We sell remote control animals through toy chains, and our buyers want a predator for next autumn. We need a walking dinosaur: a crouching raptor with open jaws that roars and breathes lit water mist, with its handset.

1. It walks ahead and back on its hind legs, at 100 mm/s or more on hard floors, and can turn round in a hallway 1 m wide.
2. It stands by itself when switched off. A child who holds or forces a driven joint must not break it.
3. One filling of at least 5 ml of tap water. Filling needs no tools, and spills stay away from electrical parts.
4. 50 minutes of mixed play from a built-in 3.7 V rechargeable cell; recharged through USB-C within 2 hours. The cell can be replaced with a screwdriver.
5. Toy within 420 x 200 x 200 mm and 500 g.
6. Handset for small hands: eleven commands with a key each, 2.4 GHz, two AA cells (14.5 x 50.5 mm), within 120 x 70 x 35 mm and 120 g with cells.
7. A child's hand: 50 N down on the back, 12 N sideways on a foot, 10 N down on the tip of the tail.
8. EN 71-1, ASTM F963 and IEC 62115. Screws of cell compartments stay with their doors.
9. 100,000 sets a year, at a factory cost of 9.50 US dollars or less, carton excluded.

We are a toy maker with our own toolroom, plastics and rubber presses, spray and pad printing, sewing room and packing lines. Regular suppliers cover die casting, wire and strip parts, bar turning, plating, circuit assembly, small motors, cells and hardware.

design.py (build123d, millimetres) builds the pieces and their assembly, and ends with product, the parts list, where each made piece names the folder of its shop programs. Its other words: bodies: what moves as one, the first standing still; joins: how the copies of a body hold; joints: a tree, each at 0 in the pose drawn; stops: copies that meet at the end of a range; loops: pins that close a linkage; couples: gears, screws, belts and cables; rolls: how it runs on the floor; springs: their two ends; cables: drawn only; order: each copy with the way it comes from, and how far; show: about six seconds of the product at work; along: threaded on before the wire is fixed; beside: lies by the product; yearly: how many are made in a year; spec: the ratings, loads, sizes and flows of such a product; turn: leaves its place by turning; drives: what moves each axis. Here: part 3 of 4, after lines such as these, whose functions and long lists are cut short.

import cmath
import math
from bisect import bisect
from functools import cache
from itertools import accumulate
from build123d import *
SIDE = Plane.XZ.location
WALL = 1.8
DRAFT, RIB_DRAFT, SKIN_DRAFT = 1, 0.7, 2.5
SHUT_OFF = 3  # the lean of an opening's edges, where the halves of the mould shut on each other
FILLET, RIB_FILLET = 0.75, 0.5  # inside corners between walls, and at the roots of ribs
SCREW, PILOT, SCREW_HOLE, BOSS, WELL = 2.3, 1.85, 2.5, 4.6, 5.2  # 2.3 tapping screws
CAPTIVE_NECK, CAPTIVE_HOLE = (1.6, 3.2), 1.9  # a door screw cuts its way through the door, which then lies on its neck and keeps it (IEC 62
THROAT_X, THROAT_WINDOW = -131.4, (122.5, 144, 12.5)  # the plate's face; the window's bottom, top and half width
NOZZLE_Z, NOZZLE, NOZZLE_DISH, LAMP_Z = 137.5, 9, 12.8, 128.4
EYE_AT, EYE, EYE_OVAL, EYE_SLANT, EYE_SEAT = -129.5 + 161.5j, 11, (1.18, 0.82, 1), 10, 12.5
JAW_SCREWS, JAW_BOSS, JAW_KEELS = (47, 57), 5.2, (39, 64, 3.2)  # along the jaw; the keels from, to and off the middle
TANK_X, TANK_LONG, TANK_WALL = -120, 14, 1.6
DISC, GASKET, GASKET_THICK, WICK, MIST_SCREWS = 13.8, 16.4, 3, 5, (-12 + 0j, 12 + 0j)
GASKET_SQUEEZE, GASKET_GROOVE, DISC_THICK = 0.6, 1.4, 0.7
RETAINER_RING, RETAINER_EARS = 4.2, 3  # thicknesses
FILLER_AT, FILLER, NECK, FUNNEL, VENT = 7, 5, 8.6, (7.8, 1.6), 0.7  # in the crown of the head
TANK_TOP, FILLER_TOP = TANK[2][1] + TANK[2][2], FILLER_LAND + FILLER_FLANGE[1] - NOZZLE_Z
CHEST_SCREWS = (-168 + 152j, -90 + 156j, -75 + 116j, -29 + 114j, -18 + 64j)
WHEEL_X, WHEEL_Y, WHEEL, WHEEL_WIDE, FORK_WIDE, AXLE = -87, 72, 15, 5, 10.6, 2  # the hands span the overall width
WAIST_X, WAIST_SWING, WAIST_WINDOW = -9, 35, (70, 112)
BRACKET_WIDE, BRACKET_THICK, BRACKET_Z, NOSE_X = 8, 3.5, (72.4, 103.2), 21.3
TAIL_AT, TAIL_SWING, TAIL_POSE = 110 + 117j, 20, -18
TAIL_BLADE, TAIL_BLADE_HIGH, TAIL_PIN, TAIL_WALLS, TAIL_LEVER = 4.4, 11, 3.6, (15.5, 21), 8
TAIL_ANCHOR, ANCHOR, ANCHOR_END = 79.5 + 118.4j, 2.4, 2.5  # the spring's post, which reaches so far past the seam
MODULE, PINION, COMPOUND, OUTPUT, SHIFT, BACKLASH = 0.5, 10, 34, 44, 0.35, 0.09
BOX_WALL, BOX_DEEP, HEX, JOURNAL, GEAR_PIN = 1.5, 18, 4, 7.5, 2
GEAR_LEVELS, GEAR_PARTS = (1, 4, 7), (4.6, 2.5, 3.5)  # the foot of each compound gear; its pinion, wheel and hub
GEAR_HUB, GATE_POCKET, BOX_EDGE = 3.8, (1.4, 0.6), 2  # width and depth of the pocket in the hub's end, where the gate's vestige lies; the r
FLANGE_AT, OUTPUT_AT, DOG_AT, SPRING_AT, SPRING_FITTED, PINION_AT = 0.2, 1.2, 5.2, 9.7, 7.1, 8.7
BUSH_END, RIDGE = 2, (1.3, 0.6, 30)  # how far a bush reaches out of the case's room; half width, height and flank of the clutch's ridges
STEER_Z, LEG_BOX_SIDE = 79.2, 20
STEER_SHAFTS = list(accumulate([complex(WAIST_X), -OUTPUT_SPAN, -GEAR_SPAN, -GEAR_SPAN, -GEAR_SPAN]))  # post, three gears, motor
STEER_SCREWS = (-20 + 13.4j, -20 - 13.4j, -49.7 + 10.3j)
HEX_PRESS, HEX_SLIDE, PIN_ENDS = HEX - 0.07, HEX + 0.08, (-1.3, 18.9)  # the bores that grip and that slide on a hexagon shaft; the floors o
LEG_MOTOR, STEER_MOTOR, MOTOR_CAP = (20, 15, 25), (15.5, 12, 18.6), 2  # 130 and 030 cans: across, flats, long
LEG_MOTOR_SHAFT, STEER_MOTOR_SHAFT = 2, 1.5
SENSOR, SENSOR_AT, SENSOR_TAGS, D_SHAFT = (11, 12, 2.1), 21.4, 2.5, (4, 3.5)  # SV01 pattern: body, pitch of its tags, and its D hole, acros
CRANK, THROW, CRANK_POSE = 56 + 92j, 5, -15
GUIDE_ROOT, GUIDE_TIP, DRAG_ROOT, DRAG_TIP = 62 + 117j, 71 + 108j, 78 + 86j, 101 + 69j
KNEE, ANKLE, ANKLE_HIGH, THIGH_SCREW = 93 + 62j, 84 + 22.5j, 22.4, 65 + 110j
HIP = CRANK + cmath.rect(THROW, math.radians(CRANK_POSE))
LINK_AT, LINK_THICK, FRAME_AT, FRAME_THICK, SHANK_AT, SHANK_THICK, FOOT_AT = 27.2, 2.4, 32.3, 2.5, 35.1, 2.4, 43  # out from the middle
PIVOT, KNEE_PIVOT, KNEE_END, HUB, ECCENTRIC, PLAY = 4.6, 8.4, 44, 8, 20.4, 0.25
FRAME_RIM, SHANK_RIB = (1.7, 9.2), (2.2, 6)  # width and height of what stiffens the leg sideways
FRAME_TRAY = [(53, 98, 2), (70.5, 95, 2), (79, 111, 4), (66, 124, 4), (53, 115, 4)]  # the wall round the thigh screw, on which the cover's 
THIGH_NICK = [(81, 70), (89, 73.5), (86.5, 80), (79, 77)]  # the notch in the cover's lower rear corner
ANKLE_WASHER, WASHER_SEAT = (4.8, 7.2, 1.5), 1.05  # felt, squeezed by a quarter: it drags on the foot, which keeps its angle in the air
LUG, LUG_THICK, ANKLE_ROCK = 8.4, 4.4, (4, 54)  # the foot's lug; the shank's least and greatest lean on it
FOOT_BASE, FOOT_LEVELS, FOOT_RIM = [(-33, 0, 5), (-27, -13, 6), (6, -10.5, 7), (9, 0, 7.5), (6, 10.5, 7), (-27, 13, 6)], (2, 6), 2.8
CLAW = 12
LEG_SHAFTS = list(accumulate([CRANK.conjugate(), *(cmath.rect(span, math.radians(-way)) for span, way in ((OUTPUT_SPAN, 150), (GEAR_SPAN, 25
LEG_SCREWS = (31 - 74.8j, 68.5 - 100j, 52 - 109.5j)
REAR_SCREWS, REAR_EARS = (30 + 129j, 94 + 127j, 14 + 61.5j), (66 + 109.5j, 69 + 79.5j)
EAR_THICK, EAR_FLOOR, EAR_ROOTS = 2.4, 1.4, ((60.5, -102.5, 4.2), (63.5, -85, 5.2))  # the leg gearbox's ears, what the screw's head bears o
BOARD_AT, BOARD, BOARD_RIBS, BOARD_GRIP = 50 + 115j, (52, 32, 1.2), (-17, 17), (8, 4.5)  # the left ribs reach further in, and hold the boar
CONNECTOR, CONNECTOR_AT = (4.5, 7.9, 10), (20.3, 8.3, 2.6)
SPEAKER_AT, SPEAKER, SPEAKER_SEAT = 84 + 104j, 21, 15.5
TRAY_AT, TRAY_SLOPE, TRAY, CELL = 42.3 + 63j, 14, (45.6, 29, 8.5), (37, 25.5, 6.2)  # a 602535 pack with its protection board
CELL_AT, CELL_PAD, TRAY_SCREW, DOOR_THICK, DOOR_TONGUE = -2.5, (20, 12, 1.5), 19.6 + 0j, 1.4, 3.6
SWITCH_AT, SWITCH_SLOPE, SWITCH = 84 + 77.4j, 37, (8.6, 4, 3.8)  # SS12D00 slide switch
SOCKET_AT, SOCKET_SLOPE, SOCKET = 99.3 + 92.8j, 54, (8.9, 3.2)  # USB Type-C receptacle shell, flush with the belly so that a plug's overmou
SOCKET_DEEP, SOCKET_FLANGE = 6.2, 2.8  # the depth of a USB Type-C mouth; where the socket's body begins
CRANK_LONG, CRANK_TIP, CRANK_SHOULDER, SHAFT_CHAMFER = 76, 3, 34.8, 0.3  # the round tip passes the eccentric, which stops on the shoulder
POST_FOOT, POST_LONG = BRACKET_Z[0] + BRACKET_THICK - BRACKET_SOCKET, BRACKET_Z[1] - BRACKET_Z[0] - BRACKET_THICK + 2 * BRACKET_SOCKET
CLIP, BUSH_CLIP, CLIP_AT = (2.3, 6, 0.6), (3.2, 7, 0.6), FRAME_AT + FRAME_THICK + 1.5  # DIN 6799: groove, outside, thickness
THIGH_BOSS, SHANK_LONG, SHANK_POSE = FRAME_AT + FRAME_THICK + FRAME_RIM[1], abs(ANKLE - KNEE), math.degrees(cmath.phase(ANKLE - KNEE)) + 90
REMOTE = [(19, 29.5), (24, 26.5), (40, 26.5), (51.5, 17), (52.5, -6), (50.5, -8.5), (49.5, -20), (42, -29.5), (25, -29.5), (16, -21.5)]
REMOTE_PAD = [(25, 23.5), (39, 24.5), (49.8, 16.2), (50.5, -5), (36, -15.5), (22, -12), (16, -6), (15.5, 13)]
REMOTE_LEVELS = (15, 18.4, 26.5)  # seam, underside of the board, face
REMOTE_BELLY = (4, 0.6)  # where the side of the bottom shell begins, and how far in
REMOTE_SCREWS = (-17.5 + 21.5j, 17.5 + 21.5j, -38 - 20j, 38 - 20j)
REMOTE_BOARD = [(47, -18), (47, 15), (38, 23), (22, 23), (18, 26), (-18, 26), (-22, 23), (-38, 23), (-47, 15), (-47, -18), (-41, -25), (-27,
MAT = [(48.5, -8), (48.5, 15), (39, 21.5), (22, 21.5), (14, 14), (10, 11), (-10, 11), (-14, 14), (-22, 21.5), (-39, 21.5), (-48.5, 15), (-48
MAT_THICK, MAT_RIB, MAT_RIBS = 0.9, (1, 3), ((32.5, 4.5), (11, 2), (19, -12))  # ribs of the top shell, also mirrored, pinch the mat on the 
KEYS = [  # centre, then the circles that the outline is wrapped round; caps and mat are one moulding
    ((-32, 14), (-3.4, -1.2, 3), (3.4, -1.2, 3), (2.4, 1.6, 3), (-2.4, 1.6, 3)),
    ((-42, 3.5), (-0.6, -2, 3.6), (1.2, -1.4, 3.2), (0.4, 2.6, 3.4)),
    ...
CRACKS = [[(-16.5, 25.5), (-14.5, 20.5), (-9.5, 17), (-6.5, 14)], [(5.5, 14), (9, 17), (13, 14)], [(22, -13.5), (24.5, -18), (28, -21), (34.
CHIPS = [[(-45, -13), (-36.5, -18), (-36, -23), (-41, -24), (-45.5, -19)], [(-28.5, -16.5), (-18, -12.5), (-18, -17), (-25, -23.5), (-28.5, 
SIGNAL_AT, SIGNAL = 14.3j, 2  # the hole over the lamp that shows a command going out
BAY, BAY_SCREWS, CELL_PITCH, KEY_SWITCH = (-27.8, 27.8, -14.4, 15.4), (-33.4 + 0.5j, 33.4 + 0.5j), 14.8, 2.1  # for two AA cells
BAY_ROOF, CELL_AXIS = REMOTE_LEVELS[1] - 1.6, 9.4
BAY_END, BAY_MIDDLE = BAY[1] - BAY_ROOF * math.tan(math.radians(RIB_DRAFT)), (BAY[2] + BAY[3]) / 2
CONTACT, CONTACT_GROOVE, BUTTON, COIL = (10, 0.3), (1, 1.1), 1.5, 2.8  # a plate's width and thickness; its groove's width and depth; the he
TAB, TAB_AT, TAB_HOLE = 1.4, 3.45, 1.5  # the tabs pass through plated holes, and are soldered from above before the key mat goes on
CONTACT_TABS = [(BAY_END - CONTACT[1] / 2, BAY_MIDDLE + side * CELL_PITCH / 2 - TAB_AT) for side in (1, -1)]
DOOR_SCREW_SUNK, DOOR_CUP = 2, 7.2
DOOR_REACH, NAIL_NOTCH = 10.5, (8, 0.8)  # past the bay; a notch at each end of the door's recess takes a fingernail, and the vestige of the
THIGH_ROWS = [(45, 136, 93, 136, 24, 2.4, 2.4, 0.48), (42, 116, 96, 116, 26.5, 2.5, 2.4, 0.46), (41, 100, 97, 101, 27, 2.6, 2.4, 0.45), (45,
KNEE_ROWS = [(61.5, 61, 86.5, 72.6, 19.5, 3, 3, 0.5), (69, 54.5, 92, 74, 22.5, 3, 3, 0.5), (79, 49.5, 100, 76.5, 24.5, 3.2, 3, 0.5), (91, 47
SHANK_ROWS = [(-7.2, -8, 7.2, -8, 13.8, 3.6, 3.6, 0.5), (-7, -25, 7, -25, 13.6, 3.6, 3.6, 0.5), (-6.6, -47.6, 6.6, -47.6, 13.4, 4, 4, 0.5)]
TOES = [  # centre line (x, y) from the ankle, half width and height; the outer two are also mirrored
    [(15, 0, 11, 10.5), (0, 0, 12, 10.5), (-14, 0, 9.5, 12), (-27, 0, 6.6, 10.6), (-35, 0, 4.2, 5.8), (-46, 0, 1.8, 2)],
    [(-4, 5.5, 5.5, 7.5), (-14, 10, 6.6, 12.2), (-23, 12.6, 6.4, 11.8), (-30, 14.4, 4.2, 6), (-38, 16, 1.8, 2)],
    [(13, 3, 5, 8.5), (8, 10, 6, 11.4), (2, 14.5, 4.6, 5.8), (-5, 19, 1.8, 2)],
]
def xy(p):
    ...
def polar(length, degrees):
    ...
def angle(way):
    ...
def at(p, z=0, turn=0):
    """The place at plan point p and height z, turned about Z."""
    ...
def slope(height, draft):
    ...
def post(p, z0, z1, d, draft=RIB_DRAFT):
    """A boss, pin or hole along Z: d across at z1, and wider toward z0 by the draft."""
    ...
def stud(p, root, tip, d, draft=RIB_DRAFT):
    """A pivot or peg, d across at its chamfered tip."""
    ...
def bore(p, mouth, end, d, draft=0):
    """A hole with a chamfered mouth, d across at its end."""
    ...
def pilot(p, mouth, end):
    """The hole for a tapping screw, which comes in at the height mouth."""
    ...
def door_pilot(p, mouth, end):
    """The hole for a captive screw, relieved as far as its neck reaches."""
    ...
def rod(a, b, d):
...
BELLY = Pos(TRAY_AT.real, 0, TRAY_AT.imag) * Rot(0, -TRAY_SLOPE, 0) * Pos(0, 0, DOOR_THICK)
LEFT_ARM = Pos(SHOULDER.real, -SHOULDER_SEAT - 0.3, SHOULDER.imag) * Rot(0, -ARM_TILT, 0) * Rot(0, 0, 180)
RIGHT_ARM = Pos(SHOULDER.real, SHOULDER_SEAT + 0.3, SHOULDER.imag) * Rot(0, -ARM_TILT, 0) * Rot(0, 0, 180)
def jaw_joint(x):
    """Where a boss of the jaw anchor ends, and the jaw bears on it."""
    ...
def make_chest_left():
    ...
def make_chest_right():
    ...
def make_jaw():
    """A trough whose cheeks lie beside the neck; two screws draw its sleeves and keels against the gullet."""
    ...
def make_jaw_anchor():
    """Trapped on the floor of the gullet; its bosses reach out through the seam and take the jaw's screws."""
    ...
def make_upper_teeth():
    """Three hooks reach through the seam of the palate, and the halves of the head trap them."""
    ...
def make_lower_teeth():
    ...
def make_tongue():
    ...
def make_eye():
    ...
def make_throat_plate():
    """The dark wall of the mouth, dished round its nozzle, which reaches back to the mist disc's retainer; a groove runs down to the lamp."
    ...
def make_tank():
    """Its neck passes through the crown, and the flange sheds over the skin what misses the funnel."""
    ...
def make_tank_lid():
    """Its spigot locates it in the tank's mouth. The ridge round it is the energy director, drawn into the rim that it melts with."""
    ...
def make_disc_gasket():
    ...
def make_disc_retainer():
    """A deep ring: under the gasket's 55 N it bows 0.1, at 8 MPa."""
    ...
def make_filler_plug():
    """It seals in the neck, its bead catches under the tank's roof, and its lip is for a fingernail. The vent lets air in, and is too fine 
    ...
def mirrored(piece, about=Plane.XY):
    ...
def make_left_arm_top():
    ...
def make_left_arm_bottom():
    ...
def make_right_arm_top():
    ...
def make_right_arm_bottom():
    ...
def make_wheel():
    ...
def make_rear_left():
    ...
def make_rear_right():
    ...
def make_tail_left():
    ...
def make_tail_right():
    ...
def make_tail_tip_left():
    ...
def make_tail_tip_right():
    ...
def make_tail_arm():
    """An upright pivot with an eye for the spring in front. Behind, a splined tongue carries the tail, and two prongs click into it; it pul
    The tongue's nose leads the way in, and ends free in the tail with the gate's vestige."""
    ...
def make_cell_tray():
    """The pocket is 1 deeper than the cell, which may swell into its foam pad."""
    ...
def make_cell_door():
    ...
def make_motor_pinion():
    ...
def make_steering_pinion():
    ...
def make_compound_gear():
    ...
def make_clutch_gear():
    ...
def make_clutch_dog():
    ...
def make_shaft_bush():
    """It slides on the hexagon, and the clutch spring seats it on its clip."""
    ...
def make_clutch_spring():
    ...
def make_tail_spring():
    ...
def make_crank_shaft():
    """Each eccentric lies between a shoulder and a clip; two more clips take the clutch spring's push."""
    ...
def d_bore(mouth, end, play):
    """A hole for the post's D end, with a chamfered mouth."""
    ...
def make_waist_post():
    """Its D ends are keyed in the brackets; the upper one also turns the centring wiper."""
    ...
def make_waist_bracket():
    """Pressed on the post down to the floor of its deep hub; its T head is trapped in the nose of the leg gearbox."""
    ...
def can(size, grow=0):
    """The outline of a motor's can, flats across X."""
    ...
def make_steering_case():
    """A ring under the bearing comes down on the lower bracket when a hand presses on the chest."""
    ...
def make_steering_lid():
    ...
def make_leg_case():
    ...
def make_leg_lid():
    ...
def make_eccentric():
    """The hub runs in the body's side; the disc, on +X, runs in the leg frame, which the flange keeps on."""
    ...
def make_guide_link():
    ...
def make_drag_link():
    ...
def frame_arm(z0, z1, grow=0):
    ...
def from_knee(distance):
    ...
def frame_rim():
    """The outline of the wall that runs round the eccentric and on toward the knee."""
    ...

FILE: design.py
@cache
def make_left_leg_frame():
    top, (wide, high) = FRAME_AT + FRAME_THICK, FRAME_RIM
    with BuildPart() as frame:
        add([slab(frame_rim(), FRAME_AT, top, 0), frame_arm(FRAME_AT, top), slab(FRAME_TRAY, FRAME_AT, top, 0)])
        rim, ring_room = slab(frame_rim(), top, top + high, RIB_DRAFT), eased(slab(frame_rim(), top, top + high + 1, -RIB_DRAFT, -wide), top, RIB_FILLET)
        webs = [at(THIGH_SCREW, 0, turn) * slab(box(0, reach, -wide / 2, wide / 2), top, top + high - 0.5, RIB_DRAFT) for turn, reach in ((90, 17), (180, 15), (255, 7.4))]
        tray_room = eased(slab(FRAME_TRAY, top, top + high + 1, -RIB_DRAFT, -wide).cut(rim, *webs, post(THIGH_SCREW, top, THIGH_BOSS, BOSS)), top)
        add(rim.fuse(slab(FRAME_TRAY, top, top + high, RIB_DRAFT)).cut(ring_room, tray_room, slab(box(40, 51, 70, 94), top + high - 1.6, top + high + 1, -30)))  # lower in front, under the cover's wall
        add(Pos(-0.5, -0.5) * slab([(*from_knee(11), 5.2), (*xy(KNEE), 5.6)], FRAME_AT, FRAME_AT - 1.8))  # doubles the plate where the rim ends, clear of the drag link
        add([post(THIGH_SCREW, FRAME_AT + 1, THIGH_BOSS, BOSS), stud(KNEE, FRAME_AT + 1, KNEE_END, KNEE_PIVOT)])
        add([bore(HIP, top, 30, ECCENTRIC + PLAY), bore(GUIDE_TIP, FRAME_AT, 36, PIVOT + PLAY), pilot(THIGH_SCREW, THIGH_BOSS, FRAME_AT + 1.4)], mode=Mode.SUBTRACT)
        add([post(KNEE, 30, KNEE_END - 1.6, WELL - 0.4), post(KNEE, 30, 50, SCREW_HOLE, 0)], mode=Mode.SUBTRACT)
    return frame.part


def cover_notch():
    """Where the frame passes from the thigh cover to the knee cover; it keeps both from turning."""
    top = FRAME_AT + FRAME_THICK
    return (frame_arm(FRAME_AT - 1, top, 0.1) + slab(frame_rim(), top + FRAME_RIM[1] + 0.3, top - 1, -SHUT_OFF, 0.17)) & slab(box(73, 95, 62, 80), 50, 30, -SHUT_OFF, -0.3)


def thigh_notches():
    return [cover_notch(), slab(THIGH_NICK, THIGH_BOSS + 1.5, FRAME_AT - 1, -SHUT_OFF)]


@cache
def make_left_thigh():
    rim = Pos(0, 0, FRAME_AT)
    with BuildPart() as room:
        add(rim * sculpt(THIGH_ROWS, WALL, ends=(21, 0), past=2, count=26))
        add(post(THIGH_SCREW, 62, THIGH_BOSS, WELL + 3.2), mode=Mode.SUBTRACT)
        add([at(THIGH_SCREW, 0, turn) * slab(box(-36, 36, -0.5, 0.5), THIGH_BOSS, 62, -RIB_DRAFT) for turn in (0, 90)], mode=Mode.SUBTRACT)  # the screw draws these ribs onto the frame's walls
        fillet(root_edges(room.part, THIGH_BOSS - 0.5), RIB_FILLET)
    with BuildPart() as cover:
        add(rim * sculpt(THIGH_ROWS, ends=(21, 0), grain=lambda s, t, p: 0.6 * scales(s, t, 5.6), step=1.25, count=62))
        add(room.part, mode=Mode.SUBTRACT)
        add([post(THIGH_SCREW, 62, THIGH_BOSS + 1.6, WELL + 0.6), post(THIGH_SCREW, 40, 55, SCREW_HOLE, 0), *thigh_notches()], mode=Mode.SUBTRACT)
    return cover.part


def knee_notches():
    """The openings for the frame, and for the shank to swing in."""
    sweep = [xy(KNEE + p) for p in (-21.4 - 18j, 4.4 - 21j, 7.6 - 3j, -11.4 - 3j)]
    return [cover_notch(), slab(sweep, SHANK_AT + SHANK_THICK + 14.4, FRAME_AT - 1, -SHUT_OFF)]


@cache
def make_left_knee():
    rim, front, back = Pos(0, 0, FRAME_AT), complex(*KNEE_ROWS[0][:2]), complex(*KNEE_ROWS[0][2:4])
    with BuildPart() as room:
        add(rim * sculpt(KNEE_ROWS, WALL, ends=(None, 10), past=2, step=2.5, count=20))
        add([post(KNEE, 62, KNEE_END, KNEE_PIVOT + 1.4), at(front, 0, angle(back - front)) * slab(box(-9, 45, -WALL + 0.1, 9), FRAME_AT - 2, 62, -DRAFT)], mode=Mode.SUBTRACT)
    with BuildPart() as cover:
        add(rim * sculpt(KNEE_ROWS, ends=(0, 10), grain=lambda s, t, p: 0.55 * folds(s, t, 3.9), step=0.8, count=24))
        add(room.part, mode=Mode.SUBTRACT)
        add([pilot(KNEE, KNEE_END, KNEE_END + 9.5), *knee_notches()], mode=Mode.SUBTRACT)
    return cover.part


@cache
def make_left_shank():
    """The flat inner side of the shank, about the knee with the ankle straight down; its lever takes the drag link."""
    top, ankle, lever = SHANK_AT + SHANK_THICK, (0, -SHANK_LONG), (DRAG_TIP - KNEE) / polar(1, SHANK_POSE)
    with BuildPart() as shank:
        add([slab([(0, 0, 7.1), (*ankle, 6.6)], SHANK_AT, top, 0), slab([(0, 0, 6), (*xy(lever), 4)], SHANK_AT, top, 0)])
        add([post((0, 0), SHANK_AT + 1, KNEE_END - 0.2, KNEE_PIVOT + 3.4), post(ankle, SHANK_AT + 1, FOOT_AT - LUG_THICK / 2 - WASHER_SEAT, WELL + 2)])
        add(slab(box(-5.2, 5.2, -14, -12.7), top - 1, top + 2.5, 0))  # keeps the cover from turning
        add(slab(box(-SHANK_RIB[0] / 2, SHANK_RIB[0] / 2, 6 - SHANK_LONG, -5), top - 1, top + SHANK_RIB[1], RIB_DRAFT))
        add([bore((0, 0), SHANK_AT, KNEE_END, KNEE_PIVOT + PLAY, RIB_DRAFT), bore(lever, SHANK_AT, 40, PIVOT + PLAY + 0.05)], mode=Mode.SUBTRACT)
        add([post(ankle, 30, FOOT_AT - LUG_THICK / 2 - WASHER_SEAT - 1.5, WELL - 0.4), post(ankle, 30, 50, SCREW_HOLE, 0)], mode=Mode.SUBTRACT)
    return shank.part


def shank_notches():
    """What the foot's lug sweeps, whose sides are the ankle's stops; and the way for the shank's rib."""
    rib_way = slab(box(-SHANK_RIB[0] / 2, SHANK_RIB[0] / 2, -11, -6), SHANK_AT + SHANK_THICK + SHANK_RIB[1] + 0.3, SHANK_AT, -SHUT_OFF, 0.1)
    flanks = [[-SHANK_LONG * 1j + polar(1, lean) * complex(way * (LUG / 2 + 0.05 + slope(down, DRAFT)), -down) for down in (0, 12)] for lean, way in zip(ANKLE_ROCK, (-1, 1))]
    return [slab([xy(p) for p in (*flanks[0], *flanks[1][::-1])], FOOT_AT + LUG_THICK / 2 + 0.5, SHANK_AT, -SHUT_OFF), rib_way]


@cache
def make_left_shank_cover():
    rim, ankle = Pos(0, 0, SHANK_AT + SHANK_THICK), (0, -SHANK_LONG)
    with BuildPart() as room:
        add(rim * sculpt(SHANK_ROWS, WALL - 0.1, ends=(0, 5), past=2, count=16))
        add(post(ankle, 55, FOOT_AT + LUG_THICK / 2 + 0.5, PIVOT + 1.6), mode=Mode.SUBTRACT)
    with BuildPart() as cover:
        add(rim * sculpt(SHANK_ROWS, ends=(0, 5), grain=lambda s, t, p: 0.2 * folds(s, t, 4.2), step=1, count=20))
        add(shank_notches(), mode=Mode.SUBTRACT)
        add(room.part, mode=Mode.SUBTRACT)
        add([post(ankle, FOOT_AT + LUG_THICK / 2 + 1, FOOT_AT + LUG_THICK / 2 + 0.05, PIVOT + 1.3), stud(ankle, FOOT_AT + 3, FOOT_AT - LUG_THICK / 2 - WASHER_SEAT, PIVOT)])
        add(pilot(ankle, FOOT_AT - LUG_THICK / 2 - WASHER_SEAT, 48.6), mode=Mode.SUBTRACT)
    return cover.part


def make_right_leg_frame():
    return mirrored(make_left_leg_frame())


def make_right_thigh():
    return mirrored(make_left_thigh())


def make_right_knee():
    return mirrored(make_left_knee())


def make_right_shank():
    return mirrored(make_left_shank())


def make_right_shank_cover():
    return mirrored(make_left_shank_cover())


def ankle_hole(first=-LUG_THICK, last=LUG_THICK):
    return rod((0, first, ANKLE_HIGH), (0, last, ANKLE_HIGH), PIVOT + PLAY + 0.1)


def toe_grain(s, t, from_tip):
    """Folds on the toe, and a cuff round the root of its smooth claw."""
    return 0.3 * folds(s, t, 4.4) * blend(from_tip, 14, 18) + 1.1 * blend(from_tip, CLAW - 1.5, CLAW) * (1 - blend(from_tip, CLAW + 1, CLAW + 7))

def make_foot():
    """Three clawed toes and two dewclaws on a base that is open below; the same for both legs."""
    # The claws are flat underneath, where the mould parts
    low, high = FOOT_LEVELS
    lines = [TOES[0], *([(x, way * y, *size) for x, y, *size in line] for line in TOES[1:] for way in (1, -1))]
    hollow = lambda radius: rod((0, -30, ANKLE_HIGH), (0, 30, ANKLE_HIGH), 2 * radius)
    with BuildPart() as room:
        add(slab(FOOT_BASE, low - 1, high - 1.6, DRAFT, -FOOT_RIM))
        for line in lines:
            add(Pos(0, 0, high) * sculpt(digit(line[:-1]), WALL - 0.2, ends=(4, None), past=3.2, step=2, count=10) & slab(FOOT_BASE, 0, 30, DRAFT, -FOOT_RIM - 0.1))
        add(hollow(9.4), mode=Mode.SUBTRACT)
    with BuildPart() as foot:
        add(slab(FOOT_BASE, high, low, 18))
        for line in lines:
            add(Pos(0, 0, high) * sculpt(digit(line), ends=(4, 2), step=0.8, count=12, grain=lambda s, t, p: toe_grain(s, t, abs(p - complex(*line[-1][:2])))))
        add(hollow(7.7), mode=Mode.SUBTRACT)
        add(room.part, mode=Mode.SUBTRACT)
        with BuildSketch(Plane.XZ):
            add(Face(ring([(0, ANKLE_HIGH, LUG / 2), (0, ANKLE_HIGH - 4, LUG / 2 + slope(4, DRAFT))], 0, 0)))
            with Locations((0, ANKLE_HIGH - 6.3)):
                Trapezoid(LUG + 0.3, 4.6, 90 - DRAFT)
        lug = extrude(amount=LUG_THICK, both=True, mode=Mode.PRIVATE)
        add(lug & slab(box(-9, 9, -LUG_THICK / 2, LUG_THICK / 2), ANKLE_HIGH - 8.2, 30, RIB_DRAFT, slope(8.2, RIB_DRAFT)))
        add(ankle_hole(), mode=Mode.SUBTRACT)
    return foot.part


def make_sole():
    low = FOOT_LEVELS[0]
    with BuildPart() as sole:
        add([slab(FOOT_BASE, low, 0, 3, -1.6), slab(FOOT_BASE, low, low + 2.2, 0, -FOOT_RIM - 0.15)])
        add(slab(FOOT_BASE, low + 3, low, 1, -FOOT_RIM - 1.5), mode=Mode.SUBTRACT)
        with Locations([(x, 0, 0) for x in range(-24, 9, 6)]):
            Box(1.4, 18, 1.2, mode=Mode.SUBTRACT)  # tread
    return sole.part


def remote_outline():
    return [*REMOTE, *((-x, y) for x, y in REMOTE[::-1])]


def key_outline(key):
    centre, *corners = key
    return [(centre[0] + x, centre[1] + y, r) for x, y, r in corners]


def make_remote_top():
    """Faceted like a stone, with a raised pad under each thumb."""
    seam, board, top = REMOTE_LEVELS
    pads = [[(way * x, y) for x, y in REMOTE_PAD] for way in (1, -1)]
    mat_rib = slab(box(*(way * size / 2 for size in MAT_RIB for way in (-1, 1))), board + BOARD[2] + MAT_THICK - 0.1, top + 1, -RIB_DRAFT)
    ribs = [Pos(way * x, y) * mat_rib for x, y in MAT_RIBS for way in (1, -1)]
    with BuildPart() as shell:
        add(tiers(remote_outline(), (seam, 0), (top - 3.5, -0.4), (top, -3)))
        add([tiers(pad, (top - 2, -0.2), (top + 0.6, -1.2), (top + 2, -2.8)) for pad in pads])
        add(rounded(tiers(remote_outline(), (seam - 1, -WALL), (top - 4.2, -WALL - 0.4), (top - WALL, -4.2))).cut(*ribs), mode=Mode.SUBTRACT)
        add([rounded(tiers(pad, (top - 3, -3), (top + 0.2, -3.8))).cut(*ribs) for pad in pads], mode=Mode.SUBTRACT)
        add([post(p, top - 1, board + BOARD[2], BOSS) for p in REMOTE_SCREWS])
        add([slab(key_outline(key), top - 3, top + 3, DRAFT, 0.38) for key in KEYS], mode=Mode.SUBTRACT)
        add([pilot(p, board + BOARD[2], top - 1) for p in REMOTE_SCREWS], mode=Mode.SUBTRACT)
        for crack in CRACKS:
            add([slab([(*a, 0.5), (*b, 0.5)], top + 0.1, top - 0.6, 20) for a, b in zip(crack, crack[1:])], mode=Mode.SUBTRACT)
        add([*(tiers(chip, (top + 0.05, 0), (top - 0.4, -1)) for chip in CHIPS), post(SIGNAL_AT, top + 1, top - 3, SIGNAL)], mode=Mode.SUBTRACT)
    return shell.part


def contact_holders():
    """The lips across both ends of the bay, with the grooves behind them that the contacts' edges are pressed into."""
    (wide, deep), half, pitch = CONTACT_GROOVE, CONTACT[0] / 2, CELL_PITCH / 2
    holders = []
    for turn, plates in ((0, [(y - half, y + half) for y in (-pitch, pitch)]), (180, [(-pitch - half, pitch + half)])):
        block = slab(box(BAY_END - wide - 1.1, BAY_END + 0.6, -CELL_PITCH - 0.6, CELL_PITCH + 0.6), BAY_ROOF + 0.5, 6.5, RIB_DRAFT)
        grooves = [slab(box(*plan), BAY_ROOF, 6, -RIB_DRAFT) for a, b in plates for plan in ((BAY_END - wide, BAY_END, a, b), (0, BAY_END, a + deep, b - deep))]
        holders.append(at((0, BAY_MIDDLE), 0, turn) * block.cut(*grooves))
    return holders


def make_remote_bottom():
    seam, board, _ = REMOTE_LEVELS
    bay, pad, (notch_wide, notch_deep) = box(*BAY), DOOR_THICK + 1.6, NAIL_NOTCH
    ends = BAY[0] - DOOR_REACH - notch_deep, BAY[1] + DOOR_REACH + notch_deep
    with BuildPart() as block:
        add(slab(bay, 1, board - 0.2, RIB_DRAFT, 1.5))
        fillet(edges_at(block, board - 0.2).filter_by(Axis.X), BOX_EDGE)
        add(slab(box(ends[0] - 1.5, ends[1] + 1.5, BAY[2] - 3, BAY[3] + 3), 1, pad, 0))
        fillet(block.faces().filter_by(Plane.XY).sort_by(Axis.Z)[1].inner_wires()[0].edges(), FILLET)
    with BuildPart() as room:
        add(slab(bay, 0, BAY_ROOF, RIB_DRAFT))
        fillet(edges_at(room, BAY_ROOF).filter_by(Axis.X), FILLET)
    with BuildPart() as shell:
        add(tiers(remote_outline(), (0, -3.5), (REMOTE_BELLY[0], -REMOTE_BELLY[1]), (seam, 0)))
        add(eased(tiers(remote_outline(), (WALL, -4.4), (4.7, -WALL - 0.6), (seam + 1, -WALL)), WALL), mode=Mode.SUBTRACT)
        add(block.part)
        add([boss for p in BAY_SCREWS for boss in (post(p, 1, DOOR_SCREW_SUNK + DOOR_THICK + 1.4, DOOR_CUP + 3), post(p, 1, 11, BOSS))])
        add([post(p, 1, board, WELL + 2.4) for p in REMOTE_SCREWS])
        add([slab(box(p.real - 2.6, p.real + 2.6, BAY[3] + 1, p.imag), 1, board - 0.4, RIB_DRAFT) for p in REMOTE_SCREWS[:2]])  # webs to the bay
        add([room.part, slab(door_outline(), -1, DOOR_THICK, 0, 0.15), slab(rounded_box(*ends, BAY_MIDDLE - notch_wide / 2, BAY_MIDDLE + notch_wide / 2, 1), -1, DOOR_THICK, 0)], mode=Mode.SUBTRACT)
        add(contact_holders())
        add([hole for p in BAY_SCREWS for hole in (post(p, 0, DOOR_SCREW_SUNK + DOOR_THICK, DOOR_CUP + 0.3), door_pilot(p, DOOR_SCREW_SUNK + DOOR_THICK, 11))], mode=Mode.SUBTRACT)
        add([hole for p in REMOTE_SCREWS for hole in (post(p, -1, board - 1.6, WELL), post(p, 0, board + 1, SCREW_HOLE, 0))], mode=Mode.SUBTRACT)
        add([slab(box(BAY_END - CONTACT_GROOVE[0], BAY_END, y - TAB / 2 - 0.3, y + TAB / 2 + 0.3), BAY_ROOF, board, 0) for _, y in CONTACT_TABS], mode=Mode.SUBTRACT)
    return shell.part


def door_outline():
    return rounded_box(BAY[0] - DOOR_REACH, BAY[1] + DOOR_REACH, BAY[2] - 1.5, BAY[3] + 1.5, 2)


def make_remote_door():
    with BuildPart() as door:
        add(slab(door_outline(), 0, DOOR_THICK, 0))
        add([slab(box(x, x + 1.2, BAY[2] + 1, BAY[3] - 1), DOOR_THICK, DOOR_THICK + 0.8, 0) for x in (-14, 12)])  # ribs under the cells
        add([post(p, 1, DOOR_SCREW_SUNK + DOOR_THICK, DOOR_CUP) for p in BAY_SCREWS])
        add([hole for p in BAY_SCREWS for hole in (post(p, -1, DOOR_SCREW_SUNK, WELL - 0.4), bore(p, DOOR_SCREW_SUNK, 5, CAPTIVE_HOLE))], mode=Mode.SUBTRACT)
    return door.part


def make_key_mat():
    """Eleven hollow keys on thin skirts, each with a plunger over its switch; Z = 0 lies on the board."""
    _, board, top = REMOTE_LEVELS
    with BuildPart() as mat:
        add(slab(MAT, 0, MAT_THICK, 0))
        for key in KEYS:
            outline, high = key_outline(key), top - board - BOARD[2] + (4 if abs(key[0][0]) > 15 else 2.2)
            add(tiers(outline, (0.5, 1), (MAT_THICK, 1), (2.2, 0), (high - 0.7, -0.05), (high, -0.7)))
            add(tiers(outline, (-0.5, 0.55), (0.4, 0.55), (2, -0.7), (2.4, -1.3), (high - 1.6, -1.4)), mode=Mode.SUBTRACT)
            add(post(key[0], high - 1, KEY_SWITCH + 0.2, 2.4, 1))
        add([*(post(p, -1, 2, BOSS + 0.4, 0) for p in REMOTE_SCREWS), *(post(p, -1, 2, TAB + 1, 0) for p in CONTACT_TABS)], mode=Mode.SUBTRACT)
    return mat.part


def main_board_outline():
    half, side = BOARD[0] / 2, BOARD[1] / 2
    edge = [(-half, side), *((x + dx, side - dy) for x in BOARD_RIBS for dx, dy in ((-0.85, 0), (-0.85, 2), (0.85, 2), (0.85, 0))), (half, side)]
    return [*edge, *((x, -y) for x, y in edge[::-1])]


def make_main_board():
    with BuildPart() as board:
        add(slab(main_board_outline(), 0, BOARD[2], 0))
    return board.part


def make_remote_board():
    with BuildPart() as board:
        add(slab(REMOTE_BOARD, 0, BOARD[2], 0))
        with Locations([xy(p) for p in REMOTE_SCREWS]):
            Hole(2.7 / 2)
        with Locations(CONTACT_TABS):
            Hole(TAB_HOLE / 2)
    return board.part


def motor_can(size, shaft):
    with BuildPart() as motor:
        extrude(can(size), amount=size[2])
        add([post((0, 0), 0, -1.6, 3 * shaft, 0), post((0, 0), size[2], size[2] + MOTOR_CAP, size[1] * 2 / 3, 0)])
        add([slab(box(-1, 1, y - 0.15, y + 0.15), size[2], size[2] + 1.6, 0) for y in (-size[0] * 0.36, size[0] * 0.36)])  # solder tags
        add(post((0, 0), -2, size[2] - 1, shaft + 0.1, 0), mode=Mode.SUBTRACT)
    return motor.part


def make_leg_motor():
    return motor_can(LEG_MOTOR, LEG_MOTOR_SHAFT)


def make_steering_motor():
    return motor_can(STEER_MOTOR, STEER_MOTOR_SHAFT)


def motor_shaft(size, d):
    with BuildPart() as shaft:
        add(post((0, 0), -9.5, size[2] - 1.1, d, 0))
    return shaft.part


def make_leg_motor_rotor():
    return motor_shaft(LEG_MOTOR, LEG_MOTOR_SHAFT)


def make_steering_motor_rotor():
    return motor_shaft(STEER_MOTOR, STEER_MOTOR_SHAFT)


def make_wiper_case():
    with BuildPart() as case:
        Box(*SENSOR, align=(Align.CENTER, Align.CENTER, Align.MIN))
        Hole(D_SHAFT[0] / 2 + 1.1)
        with Locations([(-SENSOR[0] / 2, k * SENSOR_TAGS, SENSOR[2] / 2) for k in (-1, 0, 1)]):
            Box(5, 0.8, 0.3)  # tags
    return case.part


def make_wiper_rotor():
    with BuildPart() as rotor:
        add(post((0, 0), 0, SENSOR[2], D_SHAFT[0] + 2.1, 0))
        add(d_bore(0, SENSOR[2], 0.04), mode=Mode.SUBTRACT)
    return rotor.part


def turned(*profile):
    """A bought part from its half section (radius, z)."""
    with BuildPart() as part:
        with BuildSketch(Plane.XZ):
            Polygon((0, profile[0][1]), *profile, (0, profile[-1][1]), align=None)
        revolve()
    return part.part


def screw(shank, *head):
    with BuildPart() as part:
        add(turned(*shank, *head))
        with Locations((0, 0, head[-1][1])):
            Box(2.2, 0.5, 1.8, mode=Mode.SUBTRACT)
            Box(0.5, 2.2, 1.8, mode=Mode.SUBTRACT)
    return part.part


def pointed(length):
    return (0.25, -length), (SCREW / 2, 1.84 - length), (SCREW / 2, 0)


def make_screw():
    return screw(pointed(8), (2.2, 0), (2.2, 1.1), (1.45, 1.9))


def make_door_screw():
    neck, long = CAPTIVE_NECK[0] / 2, CAPTIVE_NECK[1]
    return screw([(neck, -8), (SCREW / 2, -7.3), (SCREW / 2, -long), (neck, -long), (neck, 0)], (2.2, 0), (2.2, 1.1), (1.45, 1.9))


def make_pivot_screw():
    return screw(pointed(6), (3.2, 0), (3.2, 0.5), (2, 0.5), (2, 1.1), (1.3, 1.7))


def pin(length):
    return turned((0.8, 0), (1, 0.2), (1, length - 0.2), (0.8, length))


def make_gear_pin():
    return pin(20)


def make_wheel_pin():
    return pin(12)


def make_ankle_washer():
    inside, outside, thick = ANKLE_WASHER
    with BuildPart() as washer:
        Cylinder(outside / 2, thick)
        Hole(inside / 2)
    return washer.part


def e_clip(groove, outside, thick):
    with BuildPart() as clip:
        with BuildSketch():
            Circle(outside / 2)
            Circle(groove / 2, mode=Mode.SUBTRACT)
            Rectangle(outside, groove - 0.2, align=(Align.MIN, Align.CENTER), mode=Mode.SUBTRACT)
        extrude(amount=thick)
    return clip.part


def make_crank_clip():
    return e_clip(*CLIP)


def make_bush_clip():
    return e_clip(*BUSH_CLIP)


def make_cell_connector():
    with BuildPart() as connector:
        Box(*CONNECTOR, align=(Align.CENTER, Align.CENTER, Align.MIN))
    return connector.part


def make_mist_disc():
    return turned((DISC / 2, 0), (DISC / 2, DISC_THICK))


def make_wick():
    return turned((WICK / 2, 0), (WICK / 2, TANK_LONG + 1.7))


def make_lamp():
    with BuildPart() as lamp:
        add([turned((1.9, 0), (1.9, 1), (1.5, 1), (1.5, 3.66)), Solid.make_sphere(1.5, Plane((0, 0, 3.66)))])
        with Locations((-1.25, 0, -2), (1.25, 0, -2)):
            Box(0.5, 0.5, 4)
    return lamp.part


def make_speaker():
    return turned((6, -5), (6, -2.4), (SPEAKER / 2, -2), (SPEAKER / 2, 0))


def make_cell():
    with BuildPart() as cell:
        Box(*CELL, align=(Align.CENTER, Align.CENTER, Align.MIN))
        fillet(cell.edges().filter_by(Axis.X), 1.5)
    return cell.part


def make_cell_pad():
    with BuildPart() as pad:
        Box(*CELL_PAD, align=(Align.CENTER, Align.CENTER, Align.MIN))
    return pad.part


def make_power_switch():
    with BuildPart() as switch:
        add([slab(box(-SWITCH[0] / 2, SWITCH[0] / 2, 2.25, 2.25 + SWITCH[1]), -SWITCH[2] / 2, SWITCH[2] / 2, 0), slab(box(0, 2, -1.8, 2.25), -1, 1, 0)])
        add([slab(box(x - 0.25, x + 0.25, 2.25 + SWITCH[1], 5.5 + SWITCH[1]), -0.15, 0.15, 0) for x in (-2, 0, 2)])
    return switch.part


def make_charging_socket():
    with BuildPart() as socket:
        mouth = Plane.XZ.offset(-0.2)
        with BuildSketch(mouth):
            SlotOverall(*SOCKET)
        extrude(amount=-SOCKET_DEEP)
        add(slab(box(-SOCKET[0] / 2 - 1.1, SOCKET[0] / 2 + 1.1, SOCKET_FLANGE, 7.2), -2.2, 2.2, 0))
        with BuildSketch(mouth):
            SlotOverall(SOCKET[0] - 0.6, SOCKET[1] - 0.6)
            Rectangle(6.7, 0.7, mode=Mode.SUBTRACT)
        extrude(amount=-SOCKET_DEEP, mode=Mode.SUBTRACT)
    return socket.part


def make_aa_cell():
    return turned((6.75, 0), (7.15, 0.5), (7.15, 48.6), (6.75, 49.1), (2.55, 49.1), (2.55, 50.3))


def contact(plates, springs, tab):
    """Cell contacts against the bay's end wall: X into the bay, Z up to the roof. Their turned-up edges bite in the grooves."""
    (wide, thick), top = CONTACT, BAY_ROOF - CELL_AXIS
    half = max(plates) + wide / 2
    with BuildPart() as part:
        add(slab(box(0, thick, -half, half), -wide / 2, top, 0))
        add([slab(box(0, CONTACT_GROOVE[0] + 0.04, way * (half - thick), way * (half + 0.04)), top - 3, top, 0) for way in (1, -1)])
        add([Solid.make_cone(3.6, 2.4, COIL if y in springs else BUTTON, Plane((thick, y, 0), z_dir=(1, 0, 0))) for y in plates])
        if tab:
            add(slab(box(0, thick, TAB_AT - TAB / 2, TAB_AT + TAB / 2), top, REMOTE_LEVELS[1] + BOARD[2] + 0.8 - CELL_AXIS, 0))
    return part.part


def make_plus_contact():
    return contact([0], [], True)


def make_minus_contact():
    return contact([0], [0], True)


def make_bridge_contact():
    return contact([-CELL_PITCH / 2, CELL_PITCH / 2], [-CELL_PITCH / 2], False)


def meeting(a, ra, b, rb, side):
    """Where two links, ra long from a and rb long from b, meet."""
    along = (ra * ra - rb * rb + abs(b - a) ** 2) / (2 * abs(b - a))
    return a + (b - a) / abs(b - a) * complex(along, math.copysign(math.sqrt(ra * ra - along * along), side))


def leg(turn):
    """The joints of a leg after the crank has turned so far from the left leg's pose, and how far its frame and shank have swung."""
    hip = CRANK + polar(THROW, CRANK_POSE + turn)
    guide = meeting(hip, abs(GUIDE_TIP - HIP), GUIDE_ROOT, abs(GUIDE_TIP - GUIDE_ROOT), ((GUIDE_TIP - HIP) / (GUIDE_ROOT - HIP)).imag)
    frame = (guide - hip) / (GUIDE_TIP - HIP)
    knee = hip + frame * (KNEE - HIP)
    drag = meeting(knee, abs(DRAG_TIP - KNEE), DRAG_ROOT, abs(DRAG_TIP - DRAG_ROOT), ((DRAG_TIP - KNEE) / (DRAG_ROOT - KNEE)).imag)
    shank = (drag - knee) / (DRAG_TIP - KNEE)
    return dict(hip=hip, guide=guide, knee=knee, drag=drag, ankle=knee + shank * (ANKLE - KNEE), frame=angle(frame), shank=angle(shank), screw=hip + frame * (THIGH_SCREW - HIP))


def meshed(shafts, turn):
    """How each gear of a train stands, from the output's turn back to the motor's pinion."""
    turns = [turn]
    for k, (a, b) in enumerate(zip(shafts, shafts[1:])):
        turns.append(angle(b - a) + 180 + 180 / PINION + (angle(b - a) - turns[-1]) * (COMPOUND if k else OUTPUT) / PINION)
    return turns


FLIP = Rot(180, 0, 0)
LEGS = {1: leg(0), -1: leg(180)}  # left, right
TRAINS = [(LEG_BOX, LEG_SHAFTS, meshed(LEG_SHAFTS, -CRANK_POSE)), (STEER_BOX, STEER_SHAFTS, meshed(STEER_SHAFTS, 0))]
FRAMES = {way: SIDE * at(p["hip"], 0, p["frame"]) * at(-HIP) for way, p in LEGS.items()}
SHANKS = {way: SIDE * at(p["knee"], 0, SHANK_POSE + p["shank"]) for way, p in LEGS.items()}
FEET = [Pos(p["ankle"].real, -way * FOOT_AT, p["ankle"].imag - ANKLE_HIGH) for way, p in LEGS.items()]
REMOTE_LEAN = math.degrees(math.atan2(REMOTE_BELLY[1], REMOTE_LEVELS[0] - REMOTE_BELLY[0]))
HANDSET = Pos(-310, -4, 0) * Rot(0, 0, -45) * Rot(90 - REMOTE_LEAN, 0, 0) * Pos(0, -min(y for _, y in REMOTE), -REMOTE_LEVELS[0])
HANDSET_BAY = HANDSET * Pos(0, BAY_MIDDLE, CELL_AXIS)
MAIN_BOARD = Pos(BOARD_AT.real, 0, BOARD_AT.imag)
SPRING_EYE = (TAIL * Pos(-TAIL_LEVER, TAIL_AT.imag, 0)).position
SPRING_POST = Vector(TAIL_ANCHOR.real, 0, TAIL_ANCHOR.imag)
SPRING_WAY = (SPRING_EYE - SPRING_POST).normalized()


def outward(way, p, out=0, turn=0):
    """A place on the left (1) or right (-1) side whose Z points away from the middle."""
    return SIDE * at(p, way * out, turn) * (FLIP if way < 0 else Location())


def on_output(level, flip=False):
    return [box_ * at(shafts[0], level, turns[0]) * (FLIP if flip else Location()) for box_, shafts, turns in TRAINS]


def pinion_place(box_, shafts, turns):
    return box_ * at(shafts[-1], PINION_AT, turns[-1])


def gear_places():
    return [box_ * at(p, level, turn) for box_, shafts, turns in TRAINS for p, turn, level in zip(shafts[1:-1], turns[1:], GEAR_LEVELS)]


def screw_places():
    """The 8 mm screws, by the step that drives them."""
    top = BOX_DEEP + BOX_WALL
    return {
        "steering": [STEER_BOX * at(p, top) for p in STEER_SCREWS],
        "legs": [LEG_BOX * at(p, top) for p in LEG_SCREWS],
        "chest": [outward(-1, p, 2.8) for p in CHEST_SCREWS],
        "rear": [*(outward(-1, p, 2.8) for p in REAR_SCREWS), *(outward(-1, p, BOX_DEEP + EAR_THICK - LEG_BOX_SIDE + EAR_FLOOR) for p in REAR_EARS)],
        "mist": [MIST * at(p, GASKET_THICK + RETAINER_EARS) for p in MIST_SCREWS],
        "jaw": [JAW * Pos(x, 0, jaw_joint(x) - 1.6) * FLIP for x in JAW_SCREWS],
        **{("ankle", way): [outward(way, p["ankle"], FOOT_AT - LUG_THICK / 2 - WASHER_SEAT - 1.5) * FLIP] for way, p in LEGS.items()},
        **{("knee", way): [outward(way, p["knee"], KNEE_END - 1.6) * FLIP] for way, p in LEGS.items()},
        **{("thigh", way): [outward(way, p["screw"], THIGH_BOSS + 1.6)] for way, p in LEGS.items()},
        "remote": [HANDSET * at(p, REMOTE_LEVELS[1] - 1.6) * FLIP for p in REMOTE_SCREWS],
    }


def pivot_screw_places():
    """For each leg: the roots of the guide link and the drag link, then their tips."""
    return [outward(way, q, out) for way, p in LEGS.items() for q, out in ((GUIDE_ROOT, LINK_AT + LINK_THICK + 0.3), (DRAG_ROOT, LINK_AT + LINK_THICK + 0.3), (p["guide"], FRAME_AT + FRAME_THICK + 0.3), (p["drag"], SHANK_AT + SHANK_THICK + 0.3))]


if __name__ == "__main__":
    LID = BOX_DEEP + BOX_WALL
    eye, compound, clutch, dog, bush, spring = make_eye(), make_compound_gear(), make_clutch_gear(), make_clutch_dog(), make_shaft_bush(), make_clutch_spring()
    bracket, eccentric, guide, drag, foot, sole, wheel = make_waist_bracket(), make_eccentric(), make_guide_link(), make_drag_link(), make_foot(), make_sole(), make_wheel()
    long_screw, door_screw, pivot_screw, gear_pin, wheel_pin, aa_cell = make_screw(), make_door_screw(), make_pivot_screw(), make_gear_pin(), make_wheel_pin(), make_aa_cell()
    ankle_washer, clip, bush_clip, lamp = make_ankle_washer(), make_crank_clip(), make_bush_clip(), make_lamp()
    assembly = Compound(children=[
        SIDE * make_rear_left(),  # Rear left-1
        SIDE * make_rear_right(),  # Rear right-1
        SIDE * make_chest_left(),  # Chest left-1
        SIDE * make_chest_right(),  # Chest right-1
        JAW * make_jaw(),  # Jaw-1
        JAW * make_jaw_anchor(),  # Jaw anchor-1
        JAW * make_lower_teeth(),  # Lower teeth-1
        JAW * make_tongue(),  # Tongue-1
        PALATE * make_upper_teeth(),  # Upper teeth-1
        *[outward(way, EYE_AT, EYE_SEAT, EYE_SLANT) * eye for way in LEGS],  # Eye
        MIST * make_throat_plate(),  # Throat plate-1
        MIST * Pos(0, LAMP_Z - NOZZLE_Z, TANK_X - THROAT_X - 2.5) * lamp,  # Mouth lamp-1
        MIST * make_tank(),  # Tank-1
        MIST * Pos(0, 0, -TANK_LONG) * make_tank_lid(),  # Tank lid-1
        MIST * Pos(0, 0, -GASKET_SQUEEZE / 2) * make_disc_gasket(),  # Disc gasket-1
        MIST * Pos(0, 0, GASKET_GROOVE - GASKET_SQUEEZE / 2) * make_mist_disc(),  # Mist disc-1
        MIST * Pos(0, 0, -TANK_LONG - 0.35) * make_wick(),  # Wick-1
        MIST * Pos(0, 0, GASKET_THICK) * make_disc_retainer(),  # Disc retainer-1
        Pos(TANK_X + FILLER_AT, 0, NOZZLE_Z + FILLER_TOP) * make_filler_plug(),  # Filler plug-1
        LEFT_ARM * make_left_arm_top(),  # Left arm top-1
        LEFT_ARM * make_left_arm_bottom(),  # Left arm bottom-1
        RIGHT_ARM * make_right_arm_top(),  # Right arm top-1
        RIGHT_ARM * make_right_arm_bottom(),  # Right arm bottom-1
        *[outward(way, complex(WHEEL_X, WHEEL / 2), WHEEL_Y) * wheel for way in LEGS],  # Wheel
        *[outward(way, complex(WHEEL_X, WHEEL / 2), WHEEL_Y - 6) * wheel_pin for way in LEGS],  # Wheel pin
        LEG_BOX * make_leg_case(),  # Leg gearbox case-1
        LEG_BOX * make_leg_lid(),  # Leg gearbox lid-1
        LEG_BOX * at(LEG_SHAFTS[-1], LID) * make_leg_motor(),  # Leg motor-1
        LEG_BOX * at(LEG_SHAFTS[-1], LID) * make_leg_motor_rotor(),  # Leg motor rotor-1
        STEER_BOX * make_steering_case(),  # Steering case-1
        STEER_BOX * make_steering_lid(),  # Steering lid-1
        STEER_BOX * at(STEER_SHAFTS[-1], LID) * make_steering_motor(),  # Steering motor-1
        STEER_BOX * at(STEER_SHAFTS[-1], LID) * make_steering_motor_rotor(),  # Steering motor rotor-1
        STEER_BOX * at(STEER_SHAFTS[0], SENSOR_AT) * make_wiper_case(),  # Centring wiper-1
        STEER_BOX * at(STEER_SHAFTS[0], SENSOR_AT) * make_wiper_rotor(),  # Centring wiper rotor-1
        pinion_place(*TRAINS[0]) * make_motor_pinion(),  # Motor pinion-1
        pinion_place(*TRAINS[1]) * make_steering_pinion(),  # Steering pinion-1
        *[place * compound for place in gear_places()],  # Compound gear
        *[box_ * at(p, PIN_ENDS[0] + 0.1) * gear_pin for box_, shafts, _ in TRAINS for p in shafts[1:-1]],  # Gear pin
        *[place * clutch for place in on_output(OUTPUT_AT)],  # Clutch gear
        *[place * dog for place in on_output(DOG_AT)],  # Clutch dog
        *[place * spring for place in on_output(SPRING_AT)],  # Clutch spring
        *[place * bush for place in on_output(FLANGE_AT) + on_output(BOX_DEEP - FLANGE_AT, True)],  # Shaft bush
        *[place * bush_clip for place in on_output(-BUSH_END, True) + on_output(BOX_DEEP + BUSH_END)],  # Bush clip
        on_output(LEG_BOX_SIDE - CRANK_LONG / 2)[0] * make_crank_shaft(),  # Crank shaft-1

        Pos(WAIST_X, 0, POST_FOOT) * make_waist_post(),  # Waist post-1
        *[place * bracket for place in (Pos(WAIST_X, 0, BRACKET_Z[0] + BRACKET_THICK) * FLIP, Pos(WAIST_X, 0, BRACKET_Z[1]))],  # Waist bracket
        *[outward(way, CRANK, 0, angle(p["hip"] - CRANK)) * eccentric for way, p in LEGS.items()],  # Eccentric
        *[outward(way, CRANK, CLIP_AT, angle(CRANK - p["hip"])) * clip for way, p in LEGS.items()],  # Crank clip
        *[outward(way, GUIDE_ROOT, 0, angle(p["guide"] - GUIDE_ROOT)) * guide for way, p in LEGS.items()],  # Guide link
        *[outward(way, DRAG_ROOT, 0, angle(p["drag"] - DRAG_ROOT)) * drag for way, p in LEGS.items()],  # Drag link
        FRAMES[1] * make_left_leg_frame(),  # Left leg frame-1
        FRAMES[1] * make_left_thigh(),  # Left thigh cover-1
        FRAMES[1] * make_left_knee(),  # Left knee cover-1
        SHANKS[1] * make_left_shank(),  # Left shank-1
        SHANKS[1] * make_left_shank_cover(),  # Left shank cover-1
        FRAMES[-1] * make_right_leg_frame(),  # Right leg frame-1
        FRAMES[-1] * make_right_thigh(),  # Right thigh cover-1
        FRAMES[-1] * make_right_knee(),  # Right knee cover-1
        SHANKS[-1] * make_right_shank(),  # Right shank-1
        SHANKS[-1] * make_right_shank_cover(),  # Right shank cover-1
        *[place * foot for place in FEET],  # Foot
        *[place * sole for place in FEET],  # Sole
        *[outward(way, p["ankle"], FOOT_AT - (LUG_THICK + WASHER_SEAT) / 2) * ankle_washer for way, p in LEGS.items()],  # Ankle washer
        TAIL * Pos(0, TAIL_AT.imag, 0) * make_tail_arm(),  # Tail arm-1
        Plane(SPRING_POST + SPRING_WAY * 1.5, z_dir=SPRING_WAY).location * make_tail_spring(),  # Tail spring-1
        TAIL * make_tail_left(),  # Tail left-1
        TAIL * make_tail_right(),  # Tail right-1
        TAIL_TIP * make_tail_tip_left(),  # Tail tip left-1
        TAIL_TIP * make_tail_tip_right(),  # Tail tip right-1
        MAIN_BOARD * make_main_board(),  # Main board-1
        outward(1, SPEAKER_AT, SPEAKER_SEAT) * make_speaker(),  # Speaker-1
        SIDE * at(SWITCH_AT, 0, SWITCH_SLOPE) * make_power_switch(),  # Power switch-1
        SIDE * at(SOCKET_AT, 0, SOCKET_SLOPE) * make_charging_socket(),  # Charging socket-1
        BELLY * make_cell_tray(),  # Cell tray-1
        BELLY * Pos(*CONNECTOR_AT) * make_cell_connector(),  # Cell connector-1
        BELLY * make_cell_door(),  # Cell door-1
        BELLY * Pos(CELL_AT, 0, 0) * make_cell(),  # Cell-1
        BELLY * Pos(CELL_AT, 0, (CELL[2] + TRAY[2] - 1.3 - CELL_PAD[2]) / 2) * make_cell_pad(),  # Cell pad-1
        HANDSET * make_remote_bottom(),  # Remote bottom-1
        HANDSET * make_remote_top(),  # Remote top-1
        HANDSET * make_remote_door(),  # Remote door-1
        HANDSET * Pos(0, 0, REMOTE_LEVELS[1]) * make_remote_board(),  # Remote board-1
        HANDSET * Pos(0, 0, REMOTE_LEVELS[1] + BOARD[2]) * make_key_mat(),  # Key mat-1
        *[HANDSET_BAY * Rot(0, 0, turn) * Pos(CONTACT[1] + COIL - BAY_END, -CELL_PITCH / 2, 0) * Rot(0, 90, 0) * aa_cell for turn in (0, 180)],  # AA cell
        HANDSET_BAY * Pos(-BAY_END, 0, 0) * make_bridge_contact(),  # Bridge contact-1
        HANDSET_BAY * Pos(BAY_END, -CELL_PITCH / 2, 0) * Rot(0, 0, 180) * make_plus_contact(),  # Plus contact-1
        HANDSET_BAY * Pos(BAY_END, CELL_PITCH / 2, 0) * Rot(0, 0, 180) * make_minus_contact(),  # Minus contact-1
        *[place * long_screw for places in screw_places().values() for place in places],  # Screw
        *[place * FLIP * door_screw for place in (BELLY * at(TRAY_SCREW, -DOOR_THICK), *(HANDSET * at(p, DOOR_SCREW_SUNK) for p in BAY_SCREWS))],  # Door screw
        *[place * pivot_screw for place in pivot_screw_places()],  # Pivot screw
    ])


def copies(name, *numbers):
    return [f"{name}-{k}" for k in numbers]


def firsts(*names):
    return [f"{name}-1" for name in names]


def spot(place, *p):
    return [round(v, 2) for v in (place * Pos(*p)).position]


def heading(place, *way):
    return [round(v, 4) for v in (place * Pos(*way)).position - place.position]


def put(names, way=None, travel=30):
    return {"put": [names] if isinstance(names, str) else names, **({"from": list(way), "travel": travel} if way else {})}


def group(name, *steps):
    return {"group": name, "steps": list(steps)}


UP, DOWN, LEFT, RIGHT, AHEAD, BEHIND = (0, 0, 1), (0, 0, -1), (0, -1, 0), (0, 1, 0), (-1, 0, 0), (1, 0, 0)
REMOTE_FACE, REMOTE_BACK = heading(HANDSET, *UP), heading(HANDSET, *DOWN)
SIDES = [(1, "Left", 1, LEFT, RIGHT), (-1, "Right", 2, RIGHT, LEFT)]  # way, name, copy, outward, inward
SCREWS = {step: copies("Screw", *range(end - len(places) + 1, end + 1)) for (step, places), end in zip(screw_places().items(), accumulate(map(len, screw_places().values())))}
LEG_GEARS, STEER_GEARS = ["leg gear 1", "leg gear 2", "leg rotor"], ["steering gear 1", "steering gear 2", "steering gear 3", "steering rotor"]
GEAR_TRAINS = [  # the body that carries it; then joints and copies from the output back to the motor
    ("hips", ["crank", *LEG_GEARS], ["Clutch gear-1", *copies("Compound gear", 1, 2), "Motor pinion-1"]),
    ("chest", ["waist", *STEER_GEARS], ["Clutch gear-2", *copies("Compound gear", 3, 4, 5), "Steering pinion-1"]),
]
SKIN, DARK, INNER, ACETAL, STONE = "#8b8b88 plastic", "#47484a plastic", "#55575a plastic", "#ece9df plastic", "#696b6e plastic"
MOULDED = [
    ("ABS", SKIN, ["Rear left", "Rear right", "Chest left", "Chest right", "Jaw", "Tail left", "Tail right", "Tail tip left", "Tail tip right"]),
    ("ABS", SKIN, [f"{side} {name}" for side in ("Left", "Right") for name in ("arm top", "arm bottom", "leg frame", "thigh cover", "knee cover", "shank", "shank cover")]),
    ("ABS", SKIN, ["Foot", "Cell tray", "Cell door"]),
    ("ABS", DARK, ["Throat plate"]),
    ("ABS", INNER, ["Leg gearbox case", "Leg gearbox lid", "Steering case", "Steering lid", "Tank", "Tank lid", "Disc retainer", "Jaw anchor"]),
    ("ABS", STONE, ["Remote top", "Remote bottom", "Remote door"]),
    ("acetal (POM)", ACETAL, ["Motor pinion", "Steering pinion", "Compound gear", "Clutch gear", "Clutch dog", "Shaft bush", "Waist bracket", "Eccentric"]),
    ("acetal (POM)", SKIN, ["Guide link", "Drag link", "Tail arm", "Wheel"]),
    ("PVC", "#f4f2ec plastic", ["Upper teeth", "Lower teeth"]),
    ("PVC", "#e5808a plastic", ["Tongue"]),
    ("PC", "#e2621b plastic", ["Eye"]),
    ("rubber", "black rubber", ["Sole"]),
    ("silicone", "#8b8b88 rubber", ["Filler plug", "Disc gasket"]),
    ("silicone", "#d9924e rubber", ["Key mat"]),
]
OTHERS = [("steel C45", "steel", ["Crank shaft", "Waist post"]), ("spring steel", "steel", ["Clutch spring", "Tail spring"]), ("FR4", "green", ["Main board", "Remote board"])]
LEG_MOTOR_NAME, STEER_MOTOR_NAME, WIPER_NAME = "brushed DC motor, size 130, 3.7 V 1.4 A stall, 8000 rpm, knurled 2 mm shaft", "brushed DC motor, size 030, 3.7 V 0.4 A stall, 4500 rpm, knurled 1.5 mm shaft", "rotary position sensor 10k, SV01 pattern, 11 x 12, lead type, D hole 4 x 3.5"


def leg_bodies(way, side, copy, *_):
    name = side.lower()
    return {
        f"{name} thigh": [*firsts(f"{side} leg frame", f"{side} thigh cover", f"{side} knee cover"), *SCREWS["knee", way], *SCREWS["thigh", way]],
        f"{name} guide": [f"Guide link-{copy}", f"Pivot screw-{4 * copy - 1}"],
        f"{name} drag": [f"Drag link-{copy}", f"Pivot screw-{4 * copy}"],
        f"{name} shank": [*firsts(f"{side} shank", f"{side} shank cover"), f"Ankle washer-{copy}", *SCREWS["ankle", way]],
        f"{name} foot": [f"Foot-{copy}", f"Sole-{copy}"],
        f"{name} wheel": [f"Wheel-{copy}"],
    }


def hinge(name, on, moves, point, axis=LEFT, **more):
    return {"name": name, "type": "hinge", "on": on, "moves": moves, "at": point, "axis": list(axis), **more}


def side_spot(p, way, out):
    return spot(SIDE, *xy(p), way * out)


def ankle_range(way):
    return [round(lean + SHANK_POSE + LEGS[way]["shank"], 1) for lean in ANKLE_ROCK]


def leg_joints(way, side, copy, *_):
    name, p = side.lower(), LEGS[way]
    return [
        hinge(f"{name} hip", "crank", f"{name} thigh", side_spot(p["hip"], way, FRAME_AT + FRAME_THICK / 2)),
        hinge(f"{name} guide", "hips", f"{name} guide", side_spot(GUIDE_ROOT, way, LINK_AT + LINK_THICK / 2)),
        hinge(f"{name} knee", f"{name} thigh", f"{name} shank", side_spot(p["knee"], way, SHANK_AT + SHANK_THICK)),
        hinge(f"{name} drag", "hips", f"{name} drag", side_spot(DRAG_ROOT, way, LINK_AT + LINK_THICK / 2)),
        hinge(f"{name} ankle", f"{name} shank", f"{name} foot", side_spot(p["ankle"], way, FOOT_AT), range=ankle_range(way), holds_by=[f"Ankle washer-{copy}", f"Foot-{copy}"], lifted=True),
        hinge(f"{name} wheel", "chest", f"{name} wheel", side_spot(complex(WHEEL_X, WHEEL / 2), way, WHEEL_Y)),
    ]


def leg_loops(way, side, *_):
    name, p = side.lower(), LEGS[way]
    return [
        {"between": [f"{name} guide", f"{name} thigh"], "at": side_spot(p["guide"], way, FRAME_AT + FRAME_THICK / 2), "axis": list(LEFT)},
        {"between": [f"{name} drag", f"{name} shank"], "at": side_spot(p["drag"], way, SHANK_AT + SHANK_THICK / 2), "axis": list(LEFT)},
    ]


def side_joins(way, side, copy, *_):
    chest = f"Chest {side.lower()}-1"
    return [
        [f"Eye-{copy}", chest, "glue"],
        [f"{side} arm top-1", f"{side} arm bottom-1", "glue"],
        [f"{side} arm top-1", chest, "snap"],
        [f"Wheel pin-{copy}", f"{side} arm bottom-1", "press"],
        [f"Eccentric-{copy}", "Crank shaft-1", "press"],
        [f"Waist bracket-{copy}", "Waist post-1", "press"],
        [f"Sole-{copy}", f"Foot-{copy}", "glue"],
        ["Tail arm-1", f"Tail {side.lower()}-1", "snap"],
    ]
